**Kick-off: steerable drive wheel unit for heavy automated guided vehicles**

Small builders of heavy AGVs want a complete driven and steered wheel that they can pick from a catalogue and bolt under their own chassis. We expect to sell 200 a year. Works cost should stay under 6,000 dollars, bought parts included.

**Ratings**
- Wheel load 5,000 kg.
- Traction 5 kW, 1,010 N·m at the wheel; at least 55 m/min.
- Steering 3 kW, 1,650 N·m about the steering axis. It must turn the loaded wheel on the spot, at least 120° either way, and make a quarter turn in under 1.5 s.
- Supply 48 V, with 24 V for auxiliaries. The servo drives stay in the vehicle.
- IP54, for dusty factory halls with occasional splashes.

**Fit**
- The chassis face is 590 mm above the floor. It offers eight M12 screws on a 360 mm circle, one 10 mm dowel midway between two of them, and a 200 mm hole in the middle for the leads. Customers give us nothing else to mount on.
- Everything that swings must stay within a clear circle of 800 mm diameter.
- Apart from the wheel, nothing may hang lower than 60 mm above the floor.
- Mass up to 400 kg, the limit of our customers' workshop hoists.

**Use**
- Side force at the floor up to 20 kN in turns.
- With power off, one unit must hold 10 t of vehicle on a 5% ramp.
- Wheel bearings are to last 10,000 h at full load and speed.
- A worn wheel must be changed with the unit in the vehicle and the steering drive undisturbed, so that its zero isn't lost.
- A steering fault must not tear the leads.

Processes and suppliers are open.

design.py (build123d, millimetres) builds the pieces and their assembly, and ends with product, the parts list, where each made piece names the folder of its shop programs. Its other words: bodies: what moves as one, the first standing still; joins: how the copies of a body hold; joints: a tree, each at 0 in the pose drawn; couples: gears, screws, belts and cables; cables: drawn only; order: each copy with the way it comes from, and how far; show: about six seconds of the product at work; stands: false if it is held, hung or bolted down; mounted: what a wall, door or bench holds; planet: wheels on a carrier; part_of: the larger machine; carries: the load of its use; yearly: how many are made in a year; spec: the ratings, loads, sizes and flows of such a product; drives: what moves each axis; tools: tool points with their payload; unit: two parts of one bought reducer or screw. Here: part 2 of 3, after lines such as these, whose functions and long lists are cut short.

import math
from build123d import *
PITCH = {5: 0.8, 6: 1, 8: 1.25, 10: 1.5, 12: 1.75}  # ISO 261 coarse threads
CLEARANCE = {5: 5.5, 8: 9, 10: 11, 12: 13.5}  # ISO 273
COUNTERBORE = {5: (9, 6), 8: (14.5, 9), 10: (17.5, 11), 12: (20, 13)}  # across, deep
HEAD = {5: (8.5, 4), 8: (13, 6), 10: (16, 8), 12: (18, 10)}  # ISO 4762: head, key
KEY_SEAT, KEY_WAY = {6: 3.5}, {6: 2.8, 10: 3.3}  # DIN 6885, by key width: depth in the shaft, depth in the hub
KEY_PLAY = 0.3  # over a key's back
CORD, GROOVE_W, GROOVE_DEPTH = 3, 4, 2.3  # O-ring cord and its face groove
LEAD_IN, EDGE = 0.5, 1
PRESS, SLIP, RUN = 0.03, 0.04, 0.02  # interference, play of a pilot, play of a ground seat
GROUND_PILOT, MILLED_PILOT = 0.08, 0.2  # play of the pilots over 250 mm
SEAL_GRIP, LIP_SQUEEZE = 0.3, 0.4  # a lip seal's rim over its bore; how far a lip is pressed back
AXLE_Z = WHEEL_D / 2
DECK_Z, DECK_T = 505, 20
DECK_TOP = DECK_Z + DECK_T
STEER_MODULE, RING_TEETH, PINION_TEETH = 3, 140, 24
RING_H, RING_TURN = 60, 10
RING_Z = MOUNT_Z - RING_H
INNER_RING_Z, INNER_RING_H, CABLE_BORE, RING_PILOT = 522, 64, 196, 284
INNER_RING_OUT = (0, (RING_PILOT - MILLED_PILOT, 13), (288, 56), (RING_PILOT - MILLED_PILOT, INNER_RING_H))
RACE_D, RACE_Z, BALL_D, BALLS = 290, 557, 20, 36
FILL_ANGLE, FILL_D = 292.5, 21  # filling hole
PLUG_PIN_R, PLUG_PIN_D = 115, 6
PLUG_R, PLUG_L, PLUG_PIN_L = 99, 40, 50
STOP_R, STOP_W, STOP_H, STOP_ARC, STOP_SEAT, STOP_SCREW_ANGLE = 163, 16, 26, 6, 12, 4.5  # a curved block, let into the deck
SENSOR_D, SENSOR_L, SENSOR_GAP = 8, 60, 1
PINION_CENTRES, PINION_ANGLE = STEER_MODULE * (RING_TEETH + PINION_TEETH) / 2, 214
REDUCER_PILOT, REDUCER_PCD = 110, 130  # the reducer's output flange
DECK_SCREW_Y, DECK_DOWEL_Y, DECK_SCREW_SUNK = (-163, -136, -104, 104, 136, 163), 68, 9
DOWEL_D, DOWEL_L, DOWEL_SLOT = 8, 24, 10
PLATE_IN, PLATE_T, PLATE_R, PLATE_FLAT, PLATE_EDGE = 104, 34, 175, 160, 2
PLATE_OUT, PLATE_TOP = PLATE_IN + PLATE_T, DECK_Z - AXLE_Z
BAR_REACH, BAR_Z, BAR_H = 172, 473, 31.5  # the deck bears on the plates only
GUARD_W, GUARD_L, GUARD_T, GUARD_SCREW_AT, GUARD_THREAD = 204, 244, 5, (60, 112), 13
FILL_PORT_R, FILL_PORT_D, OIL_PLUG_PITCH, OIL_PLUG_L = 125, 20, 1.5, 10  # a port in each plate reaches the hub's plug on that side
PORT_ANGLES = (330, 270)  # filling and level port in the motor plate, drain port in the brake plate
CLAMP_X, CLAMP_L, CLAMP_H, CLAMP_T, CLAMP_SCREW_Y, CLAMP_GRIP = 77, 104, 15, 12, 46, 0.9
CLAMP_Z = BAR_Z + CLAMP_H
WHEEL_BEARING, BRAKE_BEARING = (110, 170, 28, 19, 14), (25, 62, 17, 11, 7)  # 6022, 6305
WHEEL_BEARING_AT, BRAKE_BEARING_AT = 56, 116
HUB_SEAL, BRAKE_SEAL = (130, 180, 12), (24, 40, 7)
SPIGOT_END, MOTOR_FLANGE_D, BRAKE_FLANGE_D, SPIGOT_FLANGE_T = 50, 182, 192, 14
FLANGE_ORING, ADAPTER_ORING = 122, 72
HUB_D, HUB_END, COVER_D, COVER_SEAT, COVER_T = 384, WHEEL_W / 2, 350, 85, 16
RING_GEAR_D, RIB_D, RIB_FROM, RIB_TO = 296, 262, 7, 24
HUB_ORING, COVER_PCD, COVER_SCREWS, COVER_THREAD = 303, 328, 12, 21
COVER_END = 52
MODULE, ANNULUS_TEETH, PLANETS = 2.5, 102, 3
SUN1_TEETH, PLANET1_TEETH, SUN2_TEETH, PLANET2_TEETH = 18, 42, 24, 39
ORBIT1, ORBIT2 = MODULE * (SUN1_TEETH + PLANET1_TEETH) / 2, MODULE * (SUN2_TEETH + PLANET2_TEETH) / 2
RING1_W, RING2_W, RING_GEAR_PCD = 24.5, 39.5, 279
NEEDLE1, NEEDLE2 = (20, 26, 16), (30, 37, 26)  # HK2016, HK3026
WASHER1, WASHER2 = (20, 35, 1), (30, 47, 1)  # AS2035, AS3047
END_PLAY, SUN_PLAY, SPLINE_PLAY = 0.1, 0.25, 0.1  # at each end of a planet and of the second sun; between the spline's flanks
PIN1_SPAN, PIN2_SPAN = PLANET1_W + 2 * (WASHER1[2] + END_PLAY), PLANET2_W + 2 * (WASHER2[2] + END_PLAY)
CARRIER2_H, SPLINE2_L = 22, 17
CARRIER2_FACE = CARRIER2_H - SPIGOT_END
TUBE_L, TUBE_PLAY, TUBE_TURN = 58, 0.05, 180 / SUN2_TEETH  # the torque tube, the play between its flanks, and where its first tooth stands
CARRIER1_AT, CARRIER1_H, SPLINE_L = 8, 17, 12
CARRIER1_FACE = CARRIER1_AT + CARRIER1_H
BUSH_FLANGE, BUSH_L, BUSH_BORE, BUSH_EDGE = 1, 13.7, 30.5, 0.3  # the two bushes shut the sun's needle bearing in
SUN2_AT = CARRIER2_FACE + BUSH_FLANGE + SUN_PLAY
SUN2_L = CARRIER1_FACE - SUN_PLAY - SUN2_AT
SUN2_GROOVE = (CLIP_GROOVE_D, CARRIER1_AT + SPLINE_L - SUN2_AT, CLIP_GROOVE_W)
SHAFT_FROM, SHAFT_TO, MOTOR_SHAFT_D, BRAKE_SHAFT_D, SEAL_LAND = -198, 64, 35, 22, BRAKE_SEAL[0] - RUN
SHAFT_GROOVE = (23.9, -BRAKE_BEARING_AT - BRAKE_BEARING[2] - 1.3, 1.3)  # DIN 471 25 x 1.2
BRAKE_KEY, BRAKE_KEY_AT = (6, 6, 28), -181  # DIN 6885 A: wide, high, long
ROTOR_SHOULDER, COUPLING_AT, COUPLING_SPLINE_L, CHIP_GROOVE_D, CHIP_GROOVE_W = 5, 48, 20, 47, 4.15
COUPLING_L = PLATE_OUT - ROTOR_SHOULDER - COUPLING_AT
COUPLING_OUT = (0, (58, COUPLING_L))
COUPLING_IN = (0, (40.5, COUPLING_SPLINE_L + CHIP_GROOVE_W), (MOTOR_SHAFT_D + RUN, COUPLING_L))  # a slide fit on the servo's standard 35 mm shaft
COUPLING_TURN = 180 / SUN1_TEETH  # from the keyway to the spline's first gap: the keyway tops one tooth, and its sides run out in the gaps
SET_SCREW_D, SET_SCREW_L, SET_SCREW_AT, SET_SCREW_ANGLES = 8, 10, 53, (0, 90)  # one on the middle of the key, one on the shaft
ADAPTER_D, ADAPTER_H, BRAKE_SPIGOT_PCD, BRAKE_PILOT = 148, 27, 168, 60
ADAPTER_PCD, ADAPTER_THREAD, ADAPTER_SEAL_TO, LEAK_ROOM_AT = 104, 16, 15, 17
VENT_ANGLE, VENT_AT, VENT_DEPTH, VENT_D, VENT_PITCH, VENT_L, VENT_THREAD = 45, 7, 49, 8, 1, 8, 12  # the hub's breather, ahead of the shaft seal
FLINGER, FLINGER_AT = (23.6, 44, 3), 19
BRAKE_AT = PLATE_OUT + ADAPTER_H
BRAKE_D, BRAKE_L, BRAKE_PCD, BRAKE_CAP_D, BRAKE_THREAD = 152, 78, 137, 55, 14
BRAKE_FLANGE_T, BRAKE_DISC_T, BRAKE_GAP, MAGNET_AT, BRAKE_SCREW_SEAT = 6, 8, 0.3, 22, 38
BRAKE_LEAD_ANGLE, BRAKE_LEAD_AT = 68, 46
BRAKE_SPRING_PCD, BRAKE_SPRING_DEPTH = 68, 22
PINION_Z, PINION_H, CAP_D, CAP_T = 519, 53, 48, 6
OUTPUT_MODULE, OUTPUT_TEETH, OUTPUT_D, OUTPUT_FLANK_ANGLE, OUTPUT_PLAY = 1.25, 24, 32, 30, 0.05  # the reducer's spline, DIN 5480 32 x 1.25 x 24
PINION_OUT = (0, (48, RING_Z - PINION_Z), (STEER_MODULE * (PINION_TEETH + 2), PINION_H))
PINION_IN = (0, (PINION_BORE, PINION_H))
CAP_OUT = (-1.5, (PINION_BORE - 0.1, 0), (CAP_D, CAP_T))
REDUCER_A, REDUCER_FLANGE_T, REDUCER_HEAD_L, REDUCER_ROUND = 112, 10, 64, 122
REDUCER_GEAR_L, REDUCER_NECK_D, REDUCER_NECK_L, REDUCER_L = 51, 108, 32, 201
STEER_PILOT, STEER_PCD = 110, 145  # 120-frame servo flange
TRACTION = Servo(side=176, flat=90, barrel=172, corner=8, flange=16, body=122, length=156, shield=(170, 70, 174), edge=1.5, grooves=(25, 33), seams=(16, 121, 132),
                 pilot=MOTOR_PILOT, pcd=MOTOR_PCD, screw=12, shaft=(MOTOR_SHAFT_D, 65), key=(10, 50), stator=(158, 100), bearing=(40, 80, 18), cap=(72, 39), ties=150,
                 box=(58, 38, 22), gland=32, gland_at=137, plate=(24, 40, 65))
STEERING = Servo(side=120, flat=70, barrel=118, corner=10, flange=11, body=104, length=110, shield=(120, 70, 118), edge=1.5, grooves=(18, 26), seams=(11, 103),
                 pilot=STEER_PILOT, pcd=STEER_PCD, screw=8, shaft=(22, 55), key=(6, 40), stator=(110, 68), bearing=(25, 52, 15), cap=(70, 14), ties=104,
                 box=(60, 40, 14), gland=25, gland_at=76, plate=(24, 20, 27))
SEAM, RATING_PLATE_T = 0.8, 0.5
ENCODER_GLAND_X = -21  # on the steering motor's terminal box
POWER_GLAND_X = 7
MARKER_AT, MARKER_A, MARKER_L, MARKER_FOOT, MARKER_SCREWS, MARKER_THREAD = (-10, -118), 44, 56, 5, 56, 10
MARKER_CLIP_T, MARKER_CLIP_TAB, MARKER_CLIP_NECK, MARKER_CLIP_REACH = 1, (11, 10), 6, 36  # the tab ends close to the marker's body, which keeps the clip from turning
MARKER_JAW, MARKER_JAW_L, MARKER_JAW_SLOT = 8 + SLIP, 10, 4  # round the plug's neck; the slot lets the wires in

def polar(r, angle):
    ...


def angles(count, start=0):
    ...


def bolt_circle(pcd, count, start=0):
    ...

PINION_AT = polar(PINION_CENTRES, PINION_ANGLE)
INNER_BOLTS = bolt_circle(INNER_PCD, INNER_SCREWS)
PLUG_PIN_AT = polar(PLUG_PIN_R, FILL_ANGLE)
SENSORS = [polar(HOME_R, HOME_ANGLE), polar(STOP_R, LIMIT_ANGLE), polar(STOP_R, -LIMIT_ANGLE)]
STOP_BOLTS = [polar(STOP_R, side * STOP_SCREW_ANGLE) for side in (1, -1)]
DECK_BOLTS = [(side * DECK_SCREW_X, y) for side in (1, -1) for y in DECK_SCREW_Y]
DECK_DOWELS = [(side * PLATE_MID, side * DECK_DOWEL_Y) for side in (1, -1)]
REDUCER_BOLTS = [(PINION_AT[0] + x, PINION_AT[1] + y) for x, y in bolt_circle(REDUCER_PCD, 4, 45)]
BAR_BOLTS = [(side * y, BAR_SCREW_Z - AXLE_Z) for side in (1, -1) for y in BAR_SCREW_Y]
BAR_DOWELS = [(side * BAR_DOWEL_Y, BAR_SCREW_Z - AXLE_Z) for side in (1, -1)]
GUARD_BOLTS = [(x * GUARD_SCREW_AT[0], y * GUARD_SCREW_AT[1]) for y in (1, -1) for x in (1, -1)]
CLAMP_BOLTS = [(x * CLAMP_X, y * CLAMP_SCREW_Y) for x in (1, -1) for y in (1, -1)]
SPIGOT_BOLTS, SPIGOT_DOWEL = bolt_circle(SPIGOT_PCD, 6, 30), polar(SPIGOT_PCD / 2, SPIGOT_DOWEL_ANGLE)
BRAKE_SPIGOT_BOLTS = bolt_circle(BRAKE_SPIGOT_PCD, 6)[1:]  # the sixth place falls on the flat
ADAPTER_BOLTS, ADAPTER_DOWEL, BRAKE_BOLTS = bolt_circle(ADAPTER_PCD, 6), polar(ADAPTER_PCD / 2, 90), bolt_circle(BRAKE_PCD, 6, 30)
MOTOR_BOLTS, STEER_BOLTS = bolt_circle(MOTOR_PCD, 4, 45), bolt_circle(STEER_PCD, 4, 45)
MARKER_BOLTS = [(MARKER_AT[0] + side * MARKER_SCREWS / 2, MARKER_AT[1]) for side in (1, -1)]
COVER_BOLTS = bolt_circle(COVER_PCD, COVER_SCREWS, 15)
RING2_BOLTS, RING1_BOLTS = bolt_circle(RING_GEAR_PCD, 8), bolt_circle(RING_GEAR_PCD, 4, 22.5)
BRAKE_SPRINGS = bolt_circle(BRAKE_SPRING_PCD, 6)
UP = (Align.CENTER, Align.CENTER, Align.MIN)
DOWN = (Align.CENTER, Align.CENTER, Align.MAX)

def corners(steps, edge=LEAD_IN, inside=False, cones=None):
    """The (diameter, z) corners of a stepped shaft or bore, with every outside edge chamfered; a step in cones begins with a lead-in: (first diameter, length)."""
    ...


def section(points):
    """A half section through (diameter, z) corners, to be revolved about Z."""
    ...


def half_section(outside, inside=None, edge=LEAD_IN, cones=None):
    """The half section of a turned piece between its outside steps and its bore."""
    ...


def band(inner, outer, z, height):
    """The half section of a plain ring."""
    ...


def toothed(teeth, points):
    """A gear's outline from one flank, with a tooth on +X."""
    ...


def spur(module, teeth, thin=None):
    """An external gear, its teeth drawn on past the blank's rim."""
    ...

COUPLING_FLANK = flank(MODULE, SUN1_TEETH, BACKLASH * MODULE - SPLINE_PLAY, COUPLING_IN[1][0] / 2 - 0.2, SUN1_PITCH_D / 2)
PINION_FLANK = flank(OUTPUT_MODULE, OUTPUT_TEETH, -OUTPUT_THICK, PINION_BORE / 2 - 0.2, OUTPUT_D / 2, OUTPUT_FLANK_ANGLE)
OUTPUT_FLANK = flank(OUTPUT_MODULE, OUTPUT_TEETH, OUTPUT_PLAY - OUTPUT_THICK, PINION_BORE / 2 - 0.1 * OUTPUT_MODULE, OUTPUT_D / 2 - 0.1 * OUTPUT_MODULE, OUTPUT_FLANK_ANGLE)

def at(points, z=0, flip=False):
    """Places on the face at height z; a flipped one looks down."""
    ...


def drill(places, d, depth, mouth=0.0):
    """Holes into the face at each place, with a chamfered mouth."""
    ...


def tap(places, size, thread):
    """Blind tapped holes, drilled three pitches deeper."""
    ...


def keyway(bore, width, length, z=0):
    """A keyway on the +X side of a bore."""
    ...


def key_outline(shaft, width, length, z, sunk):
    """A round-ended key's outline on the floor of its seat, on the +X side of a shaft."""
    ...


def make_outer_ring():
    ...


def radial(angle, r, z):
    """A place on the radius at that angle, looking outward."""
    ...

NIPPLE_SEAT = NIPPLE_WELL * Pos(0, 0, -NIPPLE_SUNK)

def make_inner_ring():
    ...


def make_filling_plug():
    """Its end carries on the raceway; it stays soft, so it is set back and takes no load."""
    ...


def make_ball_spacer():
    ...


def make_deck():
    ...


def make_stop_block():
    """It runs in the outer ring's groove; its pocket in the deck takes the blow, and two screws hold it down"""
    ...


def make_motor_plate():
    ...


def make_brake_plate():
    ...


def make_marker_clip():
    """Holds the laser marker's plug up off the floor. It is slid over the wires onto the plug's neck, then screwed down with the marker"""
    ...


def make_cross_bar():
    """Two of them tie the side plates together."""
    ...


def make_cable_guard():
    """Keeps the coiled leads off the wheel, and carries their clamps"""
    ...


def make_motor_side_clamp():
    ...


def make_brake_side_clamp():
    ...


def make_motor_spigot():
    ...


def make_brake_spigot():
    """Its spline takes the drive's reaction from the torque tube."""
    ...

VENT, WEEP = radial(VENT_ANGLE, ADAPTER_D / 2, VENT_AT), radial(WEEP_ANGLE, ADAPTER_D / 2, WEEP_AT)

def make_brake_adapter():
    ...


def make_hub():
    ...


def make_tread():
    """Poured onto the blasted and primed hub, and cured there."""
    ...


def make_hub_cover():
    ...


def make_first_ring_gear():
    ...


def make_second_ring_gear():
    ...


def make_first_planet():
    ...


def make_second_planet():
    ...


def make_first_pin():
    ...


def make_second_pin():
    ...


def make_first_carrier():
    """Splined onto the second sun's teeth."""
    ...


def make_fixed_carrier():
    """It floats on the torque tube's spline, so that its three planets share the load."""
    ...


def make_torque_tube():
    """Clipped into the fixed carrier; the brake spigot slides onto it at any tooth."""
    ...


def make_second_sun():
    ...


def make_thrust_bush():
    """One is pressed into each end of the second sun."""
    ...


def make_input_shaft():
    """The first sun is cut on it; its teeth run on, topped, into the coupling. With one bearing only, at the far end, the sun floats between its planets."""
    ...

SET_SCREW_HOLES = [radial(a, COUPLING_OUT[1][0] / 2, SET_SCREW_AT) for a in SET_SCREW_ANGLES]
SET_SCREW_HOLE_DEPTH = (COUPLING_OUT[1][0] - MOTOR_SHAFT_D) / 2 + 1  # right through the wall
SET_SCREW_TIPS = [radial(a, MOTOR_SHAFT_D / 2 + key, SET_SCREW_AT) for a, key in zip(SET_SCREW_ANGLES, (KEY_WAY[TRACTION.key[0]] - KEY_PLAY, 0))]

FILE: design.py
def make_coupling():
    """A tooth coupling's sleeve. It slides onto the motor's shaft, on anti-fretting paste, up to the shoulder; the key drives it and two set screws hold it."""
    with BuildPart() as coupling:
        revolve(half_section(COUPLING_OUT, COUPLING_IN, EDGE), Axis.Z)
        revolve(band(COUPLING_IN[1][0] - 1, CHIP_GROOVE_D, COUPLING_SPLINE_L, CHIP_GROOVE_W), Axis.Z, mode=Mode.SUBTRACT)
        extrude(Rot(0, 0, COUPLING_TURN) * toothed(SUN1_TEETH, COUPLING_FLANK), COUPLING_SPLINE_L, dir=(0, 0, 1), mode=Mode.SUBTRACT)
        keyway(MOTOR_SHAFT_D, TRACTION.key[0], COUPLING_L)
        drill(SET_SCREW_HOLES, SET_SCREW_D, SET_SCREW_HOLE_DEPTH)
    return coupling.part


# ================================================================ steering pinion

def make_steering_pinion():
    with BuildPart() as pinion:
        revolve(half_section(PINION_OUT, PINION_IN, EDGE), Axis.Z)
        extrude(toothed(OUTPUT_TEETH, PINION_FLANK), PINION_H, dir=(0, 0, 1), mode=Mode.SUBTRACT)
        extrude(spur(STEER_MODULE, PINION_TEETH), PINION_H, dir=(0, 0, 1), mode=Mode.INTERSECT)
    return pinion.part


SUNK_HEAD = 17.92  # ISO 10642 M8
CAP_HOLE = [(CLEARANCE[8], CAP_OUT[0]), (CLEARANCE[8], CAP_T - (SUNK_HEAD - CLEARANCE[8]) / 2), (SUNK_HEAD, CAP_T)]


def make_pinion_cap():
    with BuildPart() as cap:
        revolve(section(corners(CAP_OUT) + CAP_HOLE[::-1]), Axis.Z)
    return cap.part


# ================================================================ bought: servo motors

def servo_outline(side, flat, barrel):
    """Four flats on a round barrel, which leaves the corners open for the flange screws."""
    with BuildSketch(mode=Mode.PRIVATE) as outline:
        Rectangle(side, flat)
        Rectangle(flat, side)
        Circle(barrel / 2)
        Rectangle(side, side, mode=Mode.INTERSECT)
        fillet(outline.vertices().filter_by(lambda v: abs(abs(v.X) + abs(v.Y) - (side + flat) / 2) < 0.01), 2)
    return outline.sketch


def square(side, corner):
    with BuildSketch(mode=Mode.PRIVATE) as outline:
        Rectangle(side, side)
        chamfer(outline.vertices(), corner)
    return outline.sketch


def servo_glands(m):
    """Where the power gland and the encoder's gland stand, on the +y side."""
    top = m.side / 2 + m.box[2]
    if m is TRACTION:
        spots = (0, top, -m.gland_at), (0, m.cap[0] / 2 + 6, -m.length - m.cap[1] + 11)
    else:
        spots = (POWER_GLAND_X, top, -m.gland_at), (ENCODER_GLAND_X, top, -m.gland_at)
    return [Location(spot, (-90, 0, 0)) for spot in spots]


def servo_seats(m):
    """Where its two bearings and its encoder begin."""
    return -m.bearing[2] - 4, -m.length + 3, -m.length - 10


def screw_heads(places, d):
    """The heads of a bought unit's own socket screws."""
    with Locations(*places):
        Cylinder(d / 2, 0.6 * d, align=UP)
    with BuildSketch(*[Plane(place).offset(0.6 * d) for place in places], mode=Mode.PRIVATE) as sockets:
        RegularPolygon(0.27 * d, 6)
    extrude(sockets.sketch, -0.35 * d, mode=Mode.SUBTRACT)


def make_servo_case(m):
    power, signal = servo_glands(m)
    lid = Location((0, m.side / 2 + m.box[2], -m.gland_at), (-90, 0, 0))
    front, rear, _ = servo_seats(m)
    _, seat, wide = m.bearing
    with BuildPart() as case:
        extrude(square(m.side, m.corner), m.flange, dir=(0, 0, -1))
        extrude(servo_outline(m.side, m.flat, m.barrel), m.body, dir=(0, 0, -1))
        with BuildSketch(Plane.XY.offset(-m.flange - 4)):
            with PolarLocations(m.side / 2, 4):
                with Locations(*[(0, side * y) for y in m.grooves for side in (1, -1)]):
                    Rectangle(3, 3)
        extrude(amount=m.flange + 4 - m.body, mode=Mode.SUBTRACT)
        with BuildSketch(Plane.XY.offset(-m.body)):
            add(servo_outline(*m.shield))
        extrude(amount=m.body - m.length)
        chamfer(case.faces().sort_by(Axis.Z)[0].edges(), m.edge)
        for z in m.seams:  # joints between the end shields and the body
            side, flat, barrel = (m.side, m.flat, m.barrel) if z < m.body else m.shield
            with BuildSketch(Plane.XY.offset(-z)):
                Rectangle(2 * m.side, 2 * m.side)
                add(servo_outline(side - 2 * SEAM, flat - 2 * SEAM, barrel - 2 * SEAM), mode=Mode.SUBTRACT)
            extrude(amount=-SEAM, mode=Mode.SUBTRACT)
        screw_heads(at(bolt_circle(m.ties, 4, 45), -m.length, flip=True), 0.7 * m.screw + 1)
        revolve(half_section((-m.length - m.cap[1], (m.cap[0], -m.length - 3), (m.cap[0] + 16, -m.length + 2)), edge=1), Axis.Z)  # encoder cover
        screw_heads(at(bolt_circle(m.cap[0] + 8, 4, 45), -m.length - 3, flip=True), 5.5)
        revolve(half_section((-1, (m.pilot - SLIP, 3.5))), Axis.Z)
        with Locations(lid):  # terminal box
            Box(m.box[0], m.box[1], m.box[2] + 7, align=DOWN)
        with BuildSketch(Plane(lid).offset(-4)):
            Rectangle(m.box[0] + 2, m.box[1] + 2)
            Rectangle(m.box[0] - 2 * SEAM, m.box[1] - 2 * SEAM, mode=Mode.SUBTRACT)
        extrude(amount=-SEAM, mode=Mode.SUBTRACT)
        screw_heads([lid * Pos(x * (m.box[0] / 2 - 4), y * (m.box[1] / 2 - 4)) for x in (1, -1) for y in (1, -1)], 5.5)
        if m is TRACTION:
            with Locations(signal):
                Box(22, 20, 12, align=DOWN)
        room = (-m.length - m.cap[1] + 3, (m.cap[0] - 10, -m.length), (seat - 8, rear), (seat, rear + wide), (m.stator[0], front), (seat, front + wide), (m.bearing[0] + 0.1, 4))
        revolve(half_section(room, edge=0), Axis.Z, mode=Mode.SUBTRACT)
        drill(at(bolt_circle(m.pcd, 4, 45)), CLEARANCE[m.screw], m.flange)
        drill([power], m.gland, m.box[2])
        drill([signal], 12, 12)
    return case.part


def make_rating_plate(m):
    """Blank; it lies on the face that carries the terminal box."""
    with BuildPart() as plate:
        with BuildSketch(Plane((0, m.side / 2, -m.plate[2]), x_dir=(1, 0, 0), z_dir=(0, 1, 0))):
            RectangleRounded(*m.plate[:2], 1.5)
        extrude(amount=RATING_PLATE_T)
    return plate.part


def servo_core(m):
    """Where the laminated core begins and ends."""
    front, rear, _ = servo_seats(m)
    return rear + m.bearing[2] + 14, front - 14


def make_servo_stator(m):
    (low, high), (outside, bore) = servo_core(m), m.stator
    with BuildPart() as stator:
        revolve(band(bore, outside, low, high - low), Axis.Z)
        revolve(band(bore + 6, outside - 14, low - 12, high - low + 24), Axis.Z)
    return stator.part


def make_servo_rotor(m):
    (low, high), (d, length), (key, key_length) = servo_core(m), m.shaft, m.key
    front, rear, encoder = servo_seats(m)
    seat = m.bearing[0]
    steps = (encoder, (10, rear), (seat, rear + m.bearing[2]), (seat + 6, low), (m.stator[1] - 2, high), (seat + 6, front), (seat, ROTOR_SHOULDER), (d, length))
    with BuildPart() as rotor:
        revolve(half_section(steps), Axis.Z)
        extrude(key_outline(d, key, key_length, length - key_length / 2 - 3, 3), 3 + KEY_WAY[key] - KEY_PLAY)
    return rotor.part


def make_servo_encoder():
    with BuildPart() as encoder:
        revolve(section([(10.1, 0), (46, 0), (46, 8), (56, 8), (56, 10), (10.1, 10)]), Axis.Z)
    return encoder.part


def make_gland(thread, bore):
    """A nickel-plated cable gland, its thread toward -z; the rubber insert, with a hole for each lead, is left out"""
    flats = thread + 3 + thread // 25
    high = 10 + thread // 2
    with BuildPart() as gland:
        revolve(section([(bore, -8), (thread, -8), (thread, high - 3), (thread - 3, high), (bore, high)]), Axis.Z)
        for z, nut in ((0, 4), (7, high - 11)):
            with BuildSketch(Plane.XY.offset(z)):
                RegularPolygon(flats / 2, 6, major_radius=False)
                Circle(flats * 0.555, mode=Mode.INTERSECT)
                Circle(bore / 2, mode=Mode.SUBTRACT)
            extrude(amount=nut)
    return gland.part


# ================================================================ bought: steering reducer (flange face at z = 0, output toward +z)

REDUCER_GEARS = -REDUCER_HEAD_L - REDUCER_GEAR_L
REDUCER_NECK = REDUCER_GEARS - REDUCER_NECK_L
REDUCER_SHOULDER, REDUCER_SHAFT = PINION_Z - DECK_Z, 65
REDUCER_PILOT_L, REDUCER_SEAL = 11, (45.1, 62, 2)
CLAMP_PLUG_AT, CLAMP_PLUG_D = (8, 34), 18  # covers the input hub's clamp screw: across, and above the motor's flange


def reducer_outline():
    with BuildSketch(mode=Mode.PRIVATE) as outline:
        Circle(REDUCER_ROUND / 2)
        Rectangle(REDUCER_A, REDUCER_A, mode=Mode.INTERSECT)
    return outline.sketch


def make_reducer_head():
    with BuildPart() as head:
        with BuildSketch():
            RectangleRounded(REDUCER_A, REDUCER_A, 18)
            with PolarLocations(REDUCER_PCD / 2 + 4, 4, 45):
                Circle(15, mode=Mode.SUBTRACT)
        extrude(amount=-REDUCER_HEAD_L)
        with BuildSketch():
            RectangleRounded(REDUCER_A, REDUCER_A, 7)
        extrude(amount=-REDUCER_FLANGE_T)
        revolve(half_section((-1, (REDUCER_PILOT - SLIP, REDUCER_PILOT_L))), Axis.Z)
        revolve(half_section((-REDUCER_HEAD_L, (80.1, -4), (45.1, REDUCER_PILOT_L)), edge=0), Axis.Z, mode=Mode.SUBTRACT)
        drill(at(bolt_circle(REDUCER_PCD, 4, 45)), CLEARANCE[8], REDUCER_FLANGE_T)
    return head.part


def make_reducer_case():
    """Ring gear housing, neck and motor adapter."""
    reach = STEERING.side / 2 * math.sqrt(2)
    with BuildPart() as case:
        with BuildSketch(Plane.XY.offset(-REDUCER_L)):
            add(square(STEERING.side, STEERING.corner))
        extrude(amount=REDUCER_L + REDUCER_NECK)
        revolve(section([(REDUCER_NECK_D, REDUCER_NECK - 8), (2 * reach, REDUCER_NECK - 25), (2 * reach, REDUCER_NECK), (REDUCER_NECK_D, REDUCER_NECK)]), Axis.Z, mode=Mode.SUBTRACT)
        revolve(section([(0, REDUCER_NECK), (REDUCER_NECK_D + 4, REDUCER_NECK), (REDUCER_NECK_D + 4, REDUCER_GEARS), (0, REDUCER_GEARS)]), Axis.Z)
        with BuildSketch(Plane.XY.offset(REDUCER_GEARS)):
            add(reducer_outline())
        extrude(amount=REDUCER_GEAR_L)
        with Locations(*at(bolt_circle(REDUCER_NECK_D, 4, 45), REDUCER_GEARS - 8)):  # pockets and heads of the case screws
            Cylinder(6, REDUCER_NECK_L - 8, align=DOWN, mode=Mode.SUBTRACT)
            Cylinder(4, 10, align=DOWN)
        with BuildSketch(Plane.XZ.offset(STEERING.side / 2)):  # the plug's rim
            with Locations((CLAMP_PLUG_AT[0], CLAMP_PLUG_AT[1] - REDUCER_L)):
                Circle(CLAMP_PLUG_D / 2)
                Circle(CLAMP_PLUG_D / 2 - SEAM, mode=Mode.SUBTRACT)
        extrude(amount=-SEAM, mode=Mode.SUBTRACT)
        with Locations((-STEERING.side / 2, 28, -REDUCER_L)):  # a notch to lever the motor off
            Box(6, 12, 5, align=UP, mode=Mode.SUBTRACT)
        room = (-REDUCER_L, (STEER_PILOT, 5 - REDUCER_L), (70, REDUCER_NECK), (44.1, REDUCER_NECK + 8), (68.1, REDUCER_NECK + 23.1), (44.1, REDUCER_GEARS), (96, -REDUCER_HEAD_L))
        revolve(half_section(room, edge=0), Axis.Z, mode=Mode.SUBTRACT)
        tap(at(STEER_BOLTS, -REDUCER_L, flip=True), 8, 18)
    return case.part


def make_reducer_output():
    """Planet carriers with the output shaft."""
    steps = (REDUCER_GEARS + END_PLAY, (94, -REDUCER_HEAD_L - 1), (80, -4.1), (45, REDUCER_SHOULDER))
    with BuildPart() as output:
        revolve(half_section(steps), Axis.Z)
        drill(at([(0, 0)], REDUCER_GEARS, flip=True), 16.2, 26)
        extrude(Pos(0, 0, REDUCER_SHOULDER) * toothed(OUTPUT_TEETH, OUTPUT_FLANK), REDUCER_SHAFT - REDUCER_SHOULDER, dir=(0, 0, 1))
        tap(at([(0, 0)], REDUCER_SHAFT), 8, 22)
    return output.part


def make_reducer_input():
    """Input hub, its bearing and the sun"""
    d, length = STEERING.shaft
    with BuildPart() as hub:
        revolve(half_section((8 - REDUCER_L, (44, REDUCER_NECK + 8.05), (68, REDUCER_NECK + 23.05), (44, REDUCER_GEARS), (16, REDUCER_GEARS + 25))), Axis.Z)
        drill(at([(0, 0)], -REDUCER_L, flip=True), d + RUN, length + 2)
        keyway(d, STEERING.key[0], length + 2, -REDUCER_L)
    return hub.part


# ================================================================ bought: spring-applied brake (mounting face at z = 0)

def make_brake_magnet():
    with BuildPart() as magnet:
        revolve(half_section((MAGNET_AT, (BRAKE_D, BRAKE_L)), (MAGNET_AT, (50, BRAKE_L - 2), (BRAKE_CAP_D, BRAKE_L)), EDGE), Axis.Z)
        revolve(band(84, 122, MAGNET_AT, 36), Axis.Z, mode=Mode.SUBTRACT)
        drill(at(BRAKE_SPRINGS, MAGNET_AT, flip=True), 10, BRAKE_SPRING_DEPTH)
        drill(at(BRAKE_BOLTS, BRAKE_L), CLEARANCE[5], BRAKE_L)
        drill(at(BRAKE_BOLTS, BRAKE_L), COUNTERBORE[5][0], BRAKE_L - BRAKE_SCREW_SEAT)
        drill(at(bolt_circle(BRAKE_PCD, 2), BRAKE_L), 5.5, 20)
        drill([radial(BRAKE_LEAD_ANGLE, BRAKE_D / 2, BRAKE_LEAD_AT)], 6, 18)
    return magnet.part


def make_brake_flange():
    """The friction plate, with sleeves that guide the armature and set the air gap"""
    with BuildPart() as flange:
        revolve(section([(BRAKE_D - 4, 0), (BRAKE_D - 4, BRAKE_FLANGE_T), (52, BRAKE_FLANGE_T), (52, -3), (BRAKE_PILOT - SLIP, -3), (BRAKE_PILOT - SLIP, 0)]), Axis.Z)
        with Locations(*at(BRAKE_BOLTS)):
            Cylinder(4, MAGNET_AT, align=UP)
        drill(at(BRAKE_BOLTS, MAGNET_AT), CLEARANCE[5], MAGNET_AT)
    return flange.part


def make_brake_disc():
    with BuildPart() as disc:
        steps = (1, (42, BRAKE_FLANGE_T + 0.03), (124, BRAKE_FLANGE_T + BRAKE_DISC_T - 0.03), (42, 31))
        revolve(half_section(steps, (1, (BRAKE_SHAFT_D, 31))), Axis.Z)
        keyway(BRAKE_SHAFT_D, BRAKE_KEY[0], 31)
    return disc.part


def make_brake_armature():
    low = BRAKE_FLANGE_T + BRAKE_DISC_T
    with BuildPart() as armature:
        revolve(band(52, BRAKE_D - 4.5, low, MAGNET_AT - BRAKE_GAP - low), Axis.Z)
        drill(at(BRAKE_BOLTS, MAGNET_AT), 8.1, MAGNET_AT)
    return armature.part


def make_ring(inner, outer, height):
    with BuildPart() as ring:
        revolve(band(inner, outer, 0, height), Axis.Z)
    return ring.part


def make_brake_cap():
    with BuildPart() as cap:
        revolve(section([(0, 0), (BRAKE_CAP_D, 0), (BRAKE_CAP_D, 2), (BRAKE_CAP_D - 1, 2.5), (0, 2.5)]), Axis.Z)
    return cap.part


def make_brake_grommet():
    with BuildPart() as grommet:
        revolve(half_section((-5, (6, 0), (9, 4)), (-5, (4.5, 4)), 0.3), Axis.Z)
    return grommet.part


def make_brake_dust_ring():
    with BuildPart() as ring:
        revolve(section([(BRAKE_D - 4, 0), (BRAKE_D - 1, 0), (BRAKE_D - 1, 9), (BRAKE_D - 2, 10), (BRAKE_D - 1, 11), (BRAKE_D - 1, MAGNET_AT), (BRAKE_D - 4, MAGNET_AT)]), Axis.Z)
    return ring.part

# ================================================================ bought: bearings, seals, fasteners, electrics

def make_ball_bearing(size, outer, with_balls):
    """One ring of a deep-groove bearing; the balls are drawn with the ring that turns"""
    bore, outside, wide, ball, balls = size
    pitch, gap = (bore + outside) / 2, 0.6 * ball
    big, small = (outside, pitch + gap) if outer else (pitch - gap, bore)
    with BuildPart() as ring:
        revolve(half_section((0, (big, wide)), (0, (small, wide)), EDGE), Axis.Z)
        if with_balls:
            with Locations(*at(bolt_circle(pitch, balls, 5), wide / 2)):
                Sphere(ball / 2)
        else:
            with Locations((0, 0, wide / 2)):
                Torus(pitch / 2, ball / 2 + RUN, mode=Mode.SUBTRACT)
    return ring.part


def make_lip_seal(size):
    """DIN 3760 AS, with a dust lip, its open side at z = 0; rim and lips have their free sizes."""
    shaft, outside, wide = size[0], size[1] + SEAL_GRIP, size[2]
    lip, at_z = shaft - 2 * LIP_SQUEEZE, 0.3 * wide
    with BuildPart() as seal:
        revolve(section([(outside, 0), (outside, wide), (shaft - 0.2, wide), (shaft - 0.2, wide - 0.4), (shaft + 3.5, wide - 2), (lip, at_z + 0.5), (lip, at_z), (lip + 2.5, 1),
                         (lip + 6, 1), (lip + 8, wide - 2), (outside - 4, wide - 2), (outside - 4, 0)]), Axis.Z)
    return seal.part


def make_race_seal():
    bore = RING_PILOT - MILLED_PILOT + SLIP
    with BuildPart() as seal:
        revolve(section([(bore, 0), (RING_PILOT + 10, 0), (RING_PILOT + 14, -LIP_SQUEEZE), (RING_PILOT + 15, 1), (RING_PILOT + 7, 4), (bore, 4)]), Axis.Z)
    return seal.part


def make_oring(bore):
    with BuildPart() as ring:
        Torus((bore + CORD) / 2, CORD / 2)
    return ring.part


def make_ball():
    with BuildPart() as ball:
        Sphere(BALL_D / 2)
    return ball.part


def make_circlip(groove, thick):
    """DIN 471"""
    d = groove[0]
    with BuildPart() as clip:
        with BuildSketch():
            Circle(d / 2 + 2 + d / 20)
            Circle(d / 2, mode=Mode.SUBTRACT)
            Rectangle(d, 3, align=(Align.MIN, Align.CENTER), mode=Mode.SUBTRACT)
        extrude(amount=thick)
    return clip.part


def make_key(size):
    width, high, length = size
    with BuildPart() as key:
        extrude(key_outline(0, width, length, 0, 0), high)
    return key.part


def hex_socket(key, z, depth):
    with BuildSketch(Plane.XY.offset(z), mode=Mode.PRIVATE) as socket:
        RegularPolygon(key / 2, 6, major_radius=False)
    extrude(socket.sketch, -depth, mode=Mode.SUBTRACT)


def make_socket_screw(d, length):
    head, key = HEAD[d]
    with BuildPart() as screw:
        revolve(section([(0, -length), (d - 1.2, -length), (d, 0.6 - length), (d, 0), (head, 0), (head, 0.9 * d), (head - 0.18 * d, d), (0, d)]), Axis.Z)
        hex_socket(key, d, 0.55 * d)
    return screw.part


def make_sunk_screw():
    with BuildPart() as screw:
        revolve(section([(0, -25), (6.4, -25), (8, -24.2), (8, (8 - SUNK_HEAD) / 2), (SUNK_HEAD, 0), (0, 0)]), Axis.Z)
        hex_socket(5, 0, 3.5)
    return screw.part


def make_set_screw():
    """ISO 4026, flat point, fitted with medium threadlocker"""
    with BuildPart() as screw:
        revolve(section([(0, -SET_SCREW_L), (SET_SCREW_D - 1.2, -SET_SCREW_L), (SET_SCREW_D, 0.6 - SET_SCREW_L), (SET_SCREW_D, 0), (0, 0)]), Axis.Z)
        hex_socket(4, 0, 3.9)
    return screw.part


def make_fill_plug():
    """DIN 906 M12 x 1.5; its taper is left out"""
    with BuildPart() as plug:
        revolve(half_section((-OIL_PLUG_L, (12, 0))), Axis.Z)
        hex_socket(6, 0, 5)
    return plug.part


def make_breather():
    """A flush plug whose membrane passes air and keeps grease in and water out. It tightens and seals on a taper thread, which is drawn straight"""
    with BuildPart() as plug:
        revolve(half_section((-VENT_L, (VENT_D, 0)), (-VENT_L, (3, 0))), Axis.Z)
        hex_socket(4, 0, 3)
    return plug.part


def make_dowel(d, length):
    with BuildPart() as dowel:
        revolve(half_section((0, (d, length)), edge=d / 10), Axis.Z)
    return dowel.part


def make_spring_pin():
    """ISO 8752, 6.5 across when free; it is drawn as fitted, its slit shut"""
    with BuildPart() as pin:
        revolve(half_section((0, (PLUG_PIN_D + PRESS, PLUG_PIN_L)), (0, (3.6, PLUG_PIN_L)), 0.4), Axis.Z)
    return pin.part


def make_grease_nipple():
    """DIN 71412 A M6"""
    with BuildPart() as nipple:
        revolve(section([(2, -5.5), (6, -5.5), (6, 3), (4.4, 5), (4.4, 6), (6.5, 7.5), (4.5, 10), (2, 10)]), Axis.Z)
        with BuildSketch():
            RegularPolygon(3.5, 6, major_radius=False)
            Circle(1, mode=Mode.SUBTRACT)
        extrude(amount=3)
    return nipple.part


def make_sensor():
    """An M8 x 1 inductive sensor, its face at z = 0."""
    with BuildPart() as sensor:
        revolve(half_section((-SENSOR_L, (7, 10 - SENSOR_L), (SENSOR_D, 0))), Axis.Z)
    return sensor.part


def make_sensor_nut():
    with BuildPart() as nut:
        with BuildSketch():
            RegularPolygon(6.5, 6, major_radius=False)
            Circle(SENSOR_D / 2, mode=Mode.SUBTRACT)
        extrude(amount=4)
    return nut.part


def make_laser_marker():
    with BuildPart() as marker:
        with BuildSketch():
            RectangleRounded(MARKER_SCREWS + 12, MARKER_A, 4)
            with GridLocations(MARKER_SCREWS, 0, 2, 1):
                Circle(CLEARANCE[5] / 2, mode=Mode.SUBTRACT)
        extrude(amount=MARKER_FOOT)
        with BuildSketch():
            RectangleRounded(MARKER_A, MARKER_A, 3)
        extrude(amount=MARKER_L)
        chamfer(marker.edges().group_by(Axis.Z)[-1], EDGE)
        screw_heads([Location((-MARKER_A / 2, y, MARKER_L - 14), (0, -90, 0)) for y in (15, -15)], 5.5)
        drill([Location((0, -MARKER_A / 2, MARKER_L - 16), (90, 0, 0))], 14, 2)  # its window
    return marker.part


def make_plug(side, length, lead):
    """A keyed plug: the lead enters at z = 0, the mouth looks along +z."""
    with BuildPart() as plug:
        with BuildSketch():
            RectangleRounded(0.8 * side, 0.8 * side, 2)
        extrude(amount=length / 2)
        drill(at([(0, 0)], flip=True), lead + 0.2, 12)
        with BuildSketch(Plane.XY.offset(length / 2)):
            RectangleRounded(side, side, 1.5)
        extrude(amount=length / 2)
        with Locations((0, 0.45 * side, length / 2)):
            Box(0.3 * side, 0.25 * side, 0.3 * length, align=UP)
        with Locations((0, 0.1 * side, length)):
            Box(0.75 * side, 0.5 * side, 0.3 * length, align=DOWN, mode=Mode.SUBTRACT)
    return plug.part


# ================================================================ places

MOTOR_SIDE = Plane((0, 0, AXLE_Z), x_dir=(0, 1, 0), z_dir=(1, 0, 0)).location
BRAKE_SIDE = Plane((0, 0, AXLE_Z), x_dir=(0, -1, 0), z_dir=(-1, 0, 0)).location
SIDES = (MOTOR_SIDE, BRAKE_SIDE)
FLIP = Rot(180, 0, 0)


def mesh(module_teeth, turn, toward, teeth):
    """The turn of a gear that lies in the direction toward from its mate, which has module_teeth teeth and that turn."""
    return (toward + 180 - (180 - (toward - turn) * module_teeth) / teeth) % (360 / teeth)


INPUT_TURN = 180 / SUN1_TEETH
INPUT = MOTOR_SIDE * Rot(0, 0, INPUT_TURN)
COUPLING = INPUT * Pos(0, 0, COUPLING_AT) * Rot(0, 0, -COUPLING_TURN)
STAGE1 = [MOTOR_SIDE * Rot(0, 0, a) * Pos(ORBIT1, 0, CARRIER1_FACE) for a in angles(PLANETS)]
STAGE2 = [MOTOR_SIDE * Rot(0, 0, a) * Pos(ORBIT2, 0, CARRIER2_FACE) for a in angles(PLANETS)]
TRACTION_AT = BRAKE_SIDE * Pos(0, 0, -PLATE_OUT)
COVER_SIDES = [side * Rot(0, 0, turn) for side, turn in zip(SIDES, PORT_ANGLES)]  # each cover's plug faces its port
ADAPTER = BRAKE_SIDE * Pos(0, 0, PLATE_OUT)
BRAKE = BRAKE_SIDE * Pos(0, 0, BRAKE_AT)
BRAKE_LEAD = BRAKE * radial(BRAKE_LEAD_ANGLE, BRAKE_D / 2, BRAKE_LEAD_AT)
BUSHES = [MOTOR_SIDE * Pos(0, 0, SUN2_AT - BUSH_FLANGE), MOTOR_SIDE * Pos(0, 0, SUN2_AT + SUN2_L + BUSH_FLANGE) * FLIP]
BACK_TO_INPUT = Rot(0, 0, 180 - INPUT_TURN)  # brings a keyway seen from the brake side in line with the input shaft's
REDUCER = Pos(*PINION_AT, DECK_Z)
PINION = REDUCER * Rot(0, 0, mesh(RING_TEETH, RING_TURN, PINION_ANGLE, PINION_TEETH))
STEERING_AT = REDUCER * Pos(0, 0, -REDUCER_L) * Rot(0, 0, 180)
SERVOS = ((TRACTION, TRACTION_AT), (STEERING, STEERING_AT))
BALL_ANGLES, SPACER_ANGLES = angles(BALLS, FILL_ANGLE), angles(BALLS, FILL_ANGLE - 180 / BALLS)
SPACER_R = RACE_D / 2 * math.cos(math.pi / BALLS)
TOP_SEAL_Z, LOW_SEAL_Z = INNER_RING_Z + INNER_RING_OUT[2][1], INNER_RING_Z + INNER_RING_OUT[1][1]
MOTOR_CLAMP, BRAKE_CLAMP = [[Plane((side * CLAMP_X, 0, CLAMP_Z), x_dir=(0, 1, 0), z_dir=(way, 0, 0)).location for way in (-1, 1)] for side in (1, -1)]  # lower half, upper half


def lying(spot, heading, rise=0):
    """A plug whose lead enters at that spot and that points along the heading."""
    ahead = Vector(*polar(math.cos(math.radians(rise)), heading), math.sin(math.radians(rise)))
    return Plane(spot, x_dir=(*polar(1, heading + 90), 0), z_dir=ahead).location


def in_bore(r, angle, z):
    return *polar(r, angle), z


BIG_PLUG, SMALL_PLUG, TWO_POLE_PLUG = (26, 54, 11), (20, 54, 8), (10, 22, 6)  # across, long, the lead that it takes
TRACTION_SIGNAL_PLUG, STEER_SIGNAL_PLUG, SENSOR_PLUG = (14, 30, 6), (11, 28, 6), (17, 32, 9.2)  # three sizes, so that none fits another's socket
# Service loops in the ring's bore, all wound the same way: (radius, angle, z) from the clamp to the plug. Each is 520 mm long or more, and a socket
# anywhere over the bore is never more than 205 mm from the clamp
COILS = {
    "traction U": [(48, 37, 488), (43, 79, 492), (57, 112, 501), (80, 223, 582), (88, 262, 576), (86, 348, 579), (49, 422, 574)],
    "traction V": [(59, 147, 512), (87, 181, 539), (86, 244, 546), (72, 367, 564), (69, 394, 562), (55, 429, 552), (18, 500, 543)],
    "traction W": [(39, 134, 488), (57, 165, 502), (67, 196, 517), (83, 319, 534), (91, 384, 541), (86, 430, 546), (51, 510, 542)],
    "steering U": [(34, 21, 514), (73, 45, 541), (86, 84, 568), (85, 204, 565), (77, 238, 556), (67, 262, 543), (39, 333, 541)],
    "steering V": [(70, 323, 516), (82, 345, 525), (90, 384, 528), (56, 506, 561), (59, 539, 567), (69, 577, 570), (52, 630, 577)],
    "steering W": [(47, 381, 508), (90, 427, 517), (61, 488, 524), (53, 632, 518), (73, 682, 526), (64, 722, 554), (7, 889, 573)],
    "traction encoder": [(56, 136, 496), (70, 163, 511), (76, 196, 534), (73, 323, 549), (81, 349, 548), (85, 383, 549), (71, 437, 561)],
    "steering encoder": [(56, 227, 493), (47, 261, 504), (52, 297, 516), (90, 418, 573), (91, 490, 584), (61, 584, 576), (35, 674, 562)],
    "bundle": [(84, 286, 491), (91, 310, 510), (80, 359, 515), (79, 487, 538), (84, 514, 543), (80, 551, 553), (49, 636, 553)],
}
COIL_TURNS_WITH_FORK = 3  # so many of a coil's points; the rest stay with the vehicle
PLUG_HEADINGS = {"traction U": (173, 0), "traction V": (263, 0), "traction W": (263, 0), "steering U": (71, 5), "steering V": (13, 0),
                 "steering W": (216, -1), "traction encoder": (164, 1), "steering encoder": (25, -1), "bundle": (10, -1)}
PLUG_AT = {name: lying(in_bore(*coil[-1]), *PLUG_HEADINGS[name]) for name, coil in COILS.items()}
# The brake's and the sensors' leads meet on the guard and are taped into one bundle; each one's place in it, to the left and up
BUNDLE_AT, BUNDLED = (0, -48, 479), {"brake": (0, -1.6), "home": (-2.9, 1), "first limit": (0, 2.3), "second limit": (2.9, 1)}
# The marker's plug points forward, its shoulder against the clip's jaw
MARKER_PLUG = lying((PLATE_OUT + MARKER_FOOT + MARKER_CLIP_T + MARKER_JAW / 2, MARKER_BOLTS[1][0] - MARKER_CLIP_REACH + TWO_POLE_PLUG[1] / 2, AXLE_Z + MARKER_AT[1]), -90)

if __name__ == "__main__":
    ball, spacer, race_seal, bar = make_ball(), make_ball_spacer(), make_race_seal(), make_cross_bar()
    cover, hub_seal, bush, spline_clip = make_hub_cover(), make_lip_seal(HUB_SEAL), make_thrust_bush(), make_circlip(SUN2_GROOVE, 2)
    wheel_inner, wheel_outer = make_ball_bearing(WHEEL_BEARING, False, False), make_ball_bearing(WHEEL_BEARING, True, True)
    planet1, planet2, pin1, pin2 = make_first_planet(), make_second_planet(), make_first_pin(), make_second_pin()
    needle1, needle2, washer1, washer2 = make_ring(*NEEDLE1), make_ring(*NEEDLE2), make_ring(*WASHER1), make_ring(*WASHER2)
    motor_clamp, brake_clamp = make_motor_side_clamp(), make_brake_side_clamp()
    hub_oring, fill_plug, dowel = make_oring(HUB_ORING), make_fill_plug(), make_dowel(DOWEL_D, DOWEL_L)
    sensor, sensor_nut, signal_gland = make_sensor(), make_sensor_nut(), make_gland(12, 7)
    spring = make_ring(6, 9.5, BRAKE_SPRING_DEPTH + BRAKE_GAP)
    big_plug, small_plug = make_plug(*BIG_PLUG), make_plug(*SMALL_PLUG)
    screw = {size: make_socket_screw(*size) for size in ((5, 12), (5, 16), (5, 35), (5, 50), (8, 20), (8, 25), (8, 30), (8, 40), (8, 45), (8, 55), (10, 30), (12, 30), (12, 45), (12, 65))}
    set_screw = make_set_screw()
    sunk = {size: depth for size, (_, depth) in COUNTERBORE.items()}

    assembly = Compound(children=[
        Pos(0, 0, RING_Z) * Rot(0, 0, RING_TURN) * make_outer_ring(),  # Outer ring-1
        Pos(0, 0, INNER_RING_Z) * make_inner_ring(),  # Inner ring-1
        *[Pos(*polar(RACE_D / 2, a), RACE_Z) * ball for a in BALL_ANGLES],  # Ball
        *[radial(a, SPACER_R, RACE_Z) * Rot(0, 90, 0) * spacer for a in SPACER_ANGLES],  # Ball spacer
        radial(FILL_ANGLE, PLUG_R, RACE_Z) * make_filling_plug(),  # Filling plug-1
        Pos(*PLUG_PIN_AT, INNER_RING_Z + INNER_RING_H - PLUG_PIN_L) * make_spring_pin(),  # Plug pin-1
        Pos(0, 0, INNER_RING_Z) * NIPPLE_SEAT * make_grease_nipple(),  # Grease nipple-1
        *[place * race_seal for place in (Pos(0, 0, TOP_SEAL_Z), Pos(0, 0, LOW_SEAL_Z) * FLIP)],  # Race seal
        *[place * screw[12, 65] for place in at(INNER_BOLTS, INNER_RING_Z + INNER_RING_H - sunk[12])],  # Slewing screw
        Pos(0, 0, DECK_Z) * make_deck(),  # Deck-1
        *[place * screw[12, 30] for place in at(DECK_BOLTS, DECK_TOP - DECK_SCREW_SUNK)],  # Deck screw
        *[place * dowel for place in at(DECK_DOWELS, DECK_Z - DOWEL_L / 2)],  # Deck dowel
        Pos(0, 0, DECK_TOP - STOP_SEAT) * make_stop_block(),  # Stop block-1
        *[place * screw[8, 25] for place in at(STOP_BOLTS, DECK_Z, flip=True)],  # Stop screw
        *[place * sensor for place in at(SENSORS, RING_Z - SENSOR_GAP)],  # Sensor
        *[place * sensor_nut for place in at(SENSORS, DECK_Z, flip=True)],  # Sensor nut
        MOTOR_SIDE * Pos(0, 0, PLATE_IN) * make_motor_plate(),  # Motor plate-1
        BRAKE_SIDE * Pos(0, 0, PLATE_IN) * make_brake_plate(),  # Brake plate-1
        *[Pos(0, 0, BAR_Z) * Rot(0, 0, turn) * bar for turn in (0, 180)],  # Cross bar
        *[side * place * dowel for side in SIDES for place in at(BAR_DOWELS, PLATE_IN - DOWEL_L / 2)],  # Bar dowel
        Pos(0, 0, BAR_Z - GUARD_T) * make_cable_guard(),  # Cable guard-1
        *[place * screw[5, 16] for place in at(GUARD_BOLTS, BAR_Z - GUARD_T, flip=True)],  # Guard screw
        *[place * motor_clamp for place in MOTOR_CLAMP],  # Motor side cable clamp
        *[place * brake_clamp for place in BRAKE_CLAMP],  # Brake side cable clamp
        *[place * screw[5, 35] for place in at(CLAMP_BOLTS, CLAMP_Z + CLAMP_H)],  # Clamp screw
        *[side * place * screw[8, 45] for side in SIDES for place in at(BAR_BOLTS, PLATE_OUT - sunk[8])],  # Bar screw
        MOTOR_SIDE * Pos(0, 0, SPIGOT_END) * make_motor_spigot(),  # Motor spigot-1
        BRAKE_SIDE * Pos(0, 0, SPIGOT_END) * make_brake_spigot(),  # Brake spigot-1
        *[MOTOR_SIDE * place * screw[8, 20] for place in at(SPIGOT_BOLTS, PLATE_OUT - sunk[8])],  # Spigot screw
        *[BRAKE_SIDE * place * screw[10, 30] for place in at(BRAKE_SPIGOT_BOLTS, PLATE_OUT)],  # Brake spigot screw
        MOTOR_SIDE * Pos(*SPIGOT_DOWEL, PLATE_OUT - DOWEL_L - 2) * dowel,  # Spigot dowel-1
        MOTOR_SIDE * Pos(0, 0, PLATE_OUT - GROOVE_DEPTH / 2) * make_oring(FLANGE_ORING),  # Flange O-ring-1
        MOTOR_SIDE * make_hub(),  # Hub-1
        MOTOR_SIDE * make_tread(),  # Tread-1
        *[side * Pos(0, 0, COVER_END) * cover for side in COVER_SIDES],  # Hub cover
        *[side * place * screw[8, 25] for side in SIDES for place in at(COVER_BOLTS, COVER_SEAT + COVER_T - sunk[8])],  # Cover screw
        *[side * Pos(0, 0, COVER_SEAT - GROOVE_DEPTH / 2) * hub_oring for side in SIDES],  # Cover O-ring
        *[side * Pos(FILL_PORT_R, 0, COVER_SEAT + COVER_T - 0.5) * fill_plug for side in COVER_SIDES],  # Oil plug
        *[side * Pos(0, 0, WHEEL_BEARING_AT) * wheel_outer for side in SIDES],  # Wheel bearing outer
        *[side * Pos(0, 0, WHEEL_BEARING_AT) * wheel_inner for side in SIDES],  # Wheel bearing inner
        *[side * Pos(0, 0, COVER_SEAT + COVER_T - HUB_SEAL[2]) * hub_seal for side in SIDES],  # Hub seal
        MOTOR_SIDE * Pos(0, 0, RIB_TO) * make_first_ring_gear(),  # First ring gear-1
        MOTOR_SIDE * Pos(0, 0, RIB_FROM - RING2_W) * make_second_ring_gear(),  # Second ring gear-1
        *[MOTOR_SIDE * place * screw[8, 40] for place in at(RING1_BOLTS, RIB_TO + RING1_W)],  # First ring screw
        *[MOTOR_SIDE * place * screw[8, 55] for place in at(RING2_BOLTS, RIB_FROM - RING2_W, flip=True)],  # Second ring screw
        MOTOR_SIDE * Pos(0, 0, -SPIGOT_END) * make_fixed_carrier(),  # Fixed carrier-1
        MOTOR_SIDE * Pos(0, 0, CARRIER2_FACE - TUBE_L) * Rot(0, 0, -TUBE_TURN) * make_torque_tube(),  # Torque tube-1
        MOTOR_SIDE * Pos(0, 0, SPLINE2_L - SPIGOT_END) * spline_clip,  # Tube circlip-1
        *[place * pin2 for place in STAGE2],  # Second pin
        *[place * Pos(0, 0, WASHER2[2] + END_PLAY) * planet2 for place in STAGE2],  # Second planet
        *[place * Pos(0, 0, (PIN2_SPAN - NEEDLE2[2]) / 2) * needle2 for place in STAGE2],  # Second needle bearing
        *[place * Pos(0, 0, z) * washer2 for z in (0, PIN2_SPAN - WASHER2[2]) for place in STAGE2],  # Second washer
        MOTOR_SIDE * Pos(0, 0, SUN2_AT) * make_second_sun(),  # Second sun-1
        MOTOR_SIDE * Pos(0, 0, SUN2_AT + BUSH_L - BUSH_FLANGE) * needle2,  # Sun needle bearing-1
        *[place * bush for place in BUSHES],  # Thrust bush
        MOTOR_SIDE * Pos(0, 0, CARRIER1_AT + SPLINE_L) * spline_clip,  # Sun circlip-1
        MOTOR_SIDE * Pos(0, 0, CARRIER1_AT) * make_first_carrier(),  # First carrier-1
        *[place * pin1 for place in STAGE1],  # First pin
        *[place * Pos(0, 0, WASHER1[2] + END_PLAY) * planet1 for place in STAGE1],  # First planet
        *[place * Pos(0, 0, (PIN1_SPAN - NEEDLE1[2]) / 2) * needle1 for place in STAGE1],  # First needle bearing
        *[place * Pos(0, 0, z) * washer1 for z in (0, PIN1_SPAN - WASHER1[2]) for place in STAGE1],  # First washer
        INPUT * make_input_shaft(),  # Input shaft-1
        COUPLING * make_coupling(),  # Coupling-1
        *[COUPLING * tip * Pos(0, 0, SET_SCREW_L) * set_screw for tip in SET_SCREW_TIPS],  # Coupling set screw
        INPUT * Pos(BRAKE_SHAFT_D / 2 - KEY_SEAT[BRAKE_KEY[0]], 0, BRAKE_KEY_AT) * make_key(BRAKE_KEY),  # Brake key-1
        BRAKE_SIDE * Pos(0, 0, BRAKE_BEARING_AT) * make_ball_bearing(BRAKE_BEARING, False, True),  # Shaft bearing inner-1
        BRAKE_SIDE * Pos(0, 0, BRAKE_BEARING_AT) * make_ball_bearing(BRAKE_BEARING, True, False),  # Shaft bearing outer-1
        BRAKE_SIDE * Pos(0, 0, BRAKE_BEARING_AT + BRAKE_BEARING[2]) * make_circlip(SHAFT_GROOVE, 1.2),  # Shaft circlip-1
        ADAPTER * make_brake_adapter(),  # Brake adapter-1
        ADAPTER * Pos(0, 0, -GROOVE_DEPTH / 2) * make_oring(ADAPTER_ORING),  # Adapter O-ring-1
        ADAPTER * Pos(*ADAPTER_DOWEL, -DOWEL_L / 2) * dowel,  # Adapter dowel-1
        ADAPTER * Pos(0, 0, ADAPTER_SEAL_TO - BRAKE_SEAL[2]) * make_lip_seal(BRAKE_SEAL),  # Shaft seal-1
        ADAPTER * Pos(0, 0, FLINGER_AT) * make_ring(*FLINGER),  # Flinger-1
        ADAPTER * VENT * Pos(0, 0, -0.5) * make_breather(),  # Breather-1
        *[ADAPTER * place * screw[8, 30] for place in at(ADAPTER_BOLTS, ADAPTER_H - sunk[8])],  # Adapter screw
        BRAKE * make_brake_magnet(),  # Brake magnet-1
        BRAKE * Pos(0, 0, MAGNET_AT + 1) * make_ring(84, 122, 35),  # Brake coil-1
        *[BRAKE * place * spring for place in at(BRAKE_SPRINGS, MAGNET_AT - BRAKE_GAP)],  # Brake spring
        BRAKE * make_brake_armature(),  # Brake armature-1
        BRAKE * BACK_TO_INPUT * make_brake_disc(),  # Brake disc-1
        BRAKE * make_brake_flange(),  # Brake flange-1
        BRAKE * make_brake_dust_ring(),  # Brake dust ring-1
        BRAKE * Pos(0, 0, BRAKE_L - 2) * make_brake_cap(),  # Brake cap-1
        BRAKE_LEAD * make_brake_grommet(),  # Brake grommet-1
        *[BRAKE * place * screw[5, 50] for place in at(BRAKE_BOLTS, BRAKE_SCREW_SEAT)],  # Brake screw
        TRACTION_AT * make_servo_case(TRACTION),  # Traction motor-1
        TRACTION_AT * make_rating_plate(TRACTION),  # Traction rating plate-1
        TRACTION_AT * make_servo_stator(TRACTION),  # Traction stator-1
        TRACTION_AT * BACK_TO_INPUT * Rot(0, 0, COUPLING_TURN) * make_servo_rotor(TRACTION),  # Traction rotor-1
        *[TRACTION_AT * Pos(0, 0, z) * make_ring(TRACTION.bearing[0] + 0.05, *TRACTION.bearing[1:]) for z in servo_seats(TRACTION)[:2]],  # Traction motor bearing
        TRACTION_AT * Pos(0, 0, servo_seats(TRACTION)[2]) * make_servo_encoder(),  # Traction encoder-1
        TRACTION_AT * servo_glands(TRACTION)[0] * make_gland(TRACTION.gland, 24),  # Traction gland-1
        *[place * servo_glands(m)[1] * signal_gland for m, place in SERVOS],  # Encoder gland
        *[MOTOR_SIDE * place * screw[12, 45] for place in at(MOTOR_BOLTS, PLATE_OUT + TRACTION.flange)],  # Traction motor screw
        MOTOR_SIDE * Pos(*MARKER_AT, PLATE_OUT) * make_laser_marker(),  # Laser marker-1
        MOTOR_SIDE * Pos(*MARKER_BOLTS[1], PLATE_OUT + MARKER_FOOT) * make_marker_clip(),  # Marker clip-1
        *[MOTOR_SIDE * Pos(*spot, PLATE_OUT + MARKER_FOOT + under) * screw[5, 12] for spot, under in zip(MARKER_BOLTS, (0, MARKER_CLIP_T))],  # Marker screw
        REDUCER * make_reducer_head(),  # Reducer head-1
        REDUCER * Pos(0, 0, REDUCER_PILOT_L) * make_ring(*REDUCER_SEAL),  # Reducer seal cap-1
        REDUCER * make_reducer_case(),  # Reducer case-1
        PINION * make_reducer_output(),  # Reducer output-1
        REDUCER * Rot(0, 0, 180) * make_reducer_input(),  # Reducer input-1
        *[place * screw[8, 25] for place in at(REDUCER_BOLTS, DECK_Z - REDUCER_FLANGE_T, flip=True)],  # Reducer screw
        STEERING_AT * make_servo_case(STEERING),  # Steering motor-1
        STEERING_AT * make_rating_plate(STEERING),  # Steering rating plate-1
        STEERING_AT * make_servo_stator(STEERING),  # Steering stator-1
        STEERING_AT * make_servo_rotor(STEERING),  # Steering rotor-1
        *[STEERING_AT * Pos(0, 0, z) * make_ring(STEERING.bearing[0] + 0.05, *STEERING.bearing[1:]) for z in servo_seats(STEERING)[:2]],  # Steering motor bearing
        STEERING_AT * Pos(0, 0, servo_seats(STEERING)[2]) * make_servo_encoder(),  # Steering encoder-1
        STEERING_AT * servo_glands(STEERING)[0] * make_gland(STEERING.gland, 18),  # Steering gland-1
        *[STEERING_AT * place * screw[8, 25] for place in at(STEER_BOLTS, -STEERING.flange, flip=True)],  # Steering motor screw
        PINION * Pos(0, 0, REDUCER_SHOULDER) * make_steering_pinion(),  # Steering pinion-1
        PINION * Pos(0, 0, REDUCER_SHOULDER + PINION_H) * make_pinion_cap(),  # Pinion cap-1
        PINION * Pos(0, 0, REDUCER_SHOULDER + PINION_H + CAP_T) * make_sunk_screw(),  # Pinion screw-1
        PLUG_AT["traction U"] * big_plug,  # Red traction plug-1
        PLUG_AT["traction V"] * big_plug,  # Yellow traction plug-1
        PLUG_AT["traction W"] * big_plug,  # Blue traction plug-1
        PLUG_AT["steering U"] * small_plug,  # Red steering plug-1
        PLUG_AT["steering V"] * small_plug,  # Yellow steering plug-1
        PLUG_AT["steering W"] * small_plug,  # Blue steering plug-1
        PLUG_AT["traction encoder"] * make_plug(*TRACTION_SIGNAL_PLUG),  # Traction encoder plug-1
        PLUG_AT["steering encoder"] * make_plug(*STEER_SIGNAL_PLUG),  # Steering encoder plug-1
        PLUG_AT["bundle"] * make_plug(*SENSOR_PLUG),  # Brake and sensor plug-1
        MARKER_PLUG * make_plug(*TWO_POLE_PLUG),  # Marker plug-1
    ])


# ================================================================ product

def copies(name, last, first=1):
    return [f"{name}-{k}" for k in range(first, last + 1)]


def made(folder, material, finish="blackened steel", **more):
    return {"folder": folder, "material": material, "finish": finish, **more}

def bought(name, finish="steel", grams=None, **more):
    return {"bought": name, "finish": finish, **({"grams": grams} if grams else {}), **more}


def thread(d, start, end, male=False, pitch=None):
    return {"male": male, "d": d, "pitch": pitch or PITCH[d], "from": list(start), "to": list(end)}


def gland_threads(m):
    return [thread(d, place.position, (place * Pos(0, 0, -10)).position, pitch=1.5) for d, place in zip((m.gland, 12), servo_glands(m))]


def gland(d, grams):
    return bought(f"cable gland M{d} x 1.5, nickel-plated brass, with sealing insert", "chrome", grams, material="brass", threads=[thread(d, (0, 0, 0), (0, 0, -8), True, 1.5)])
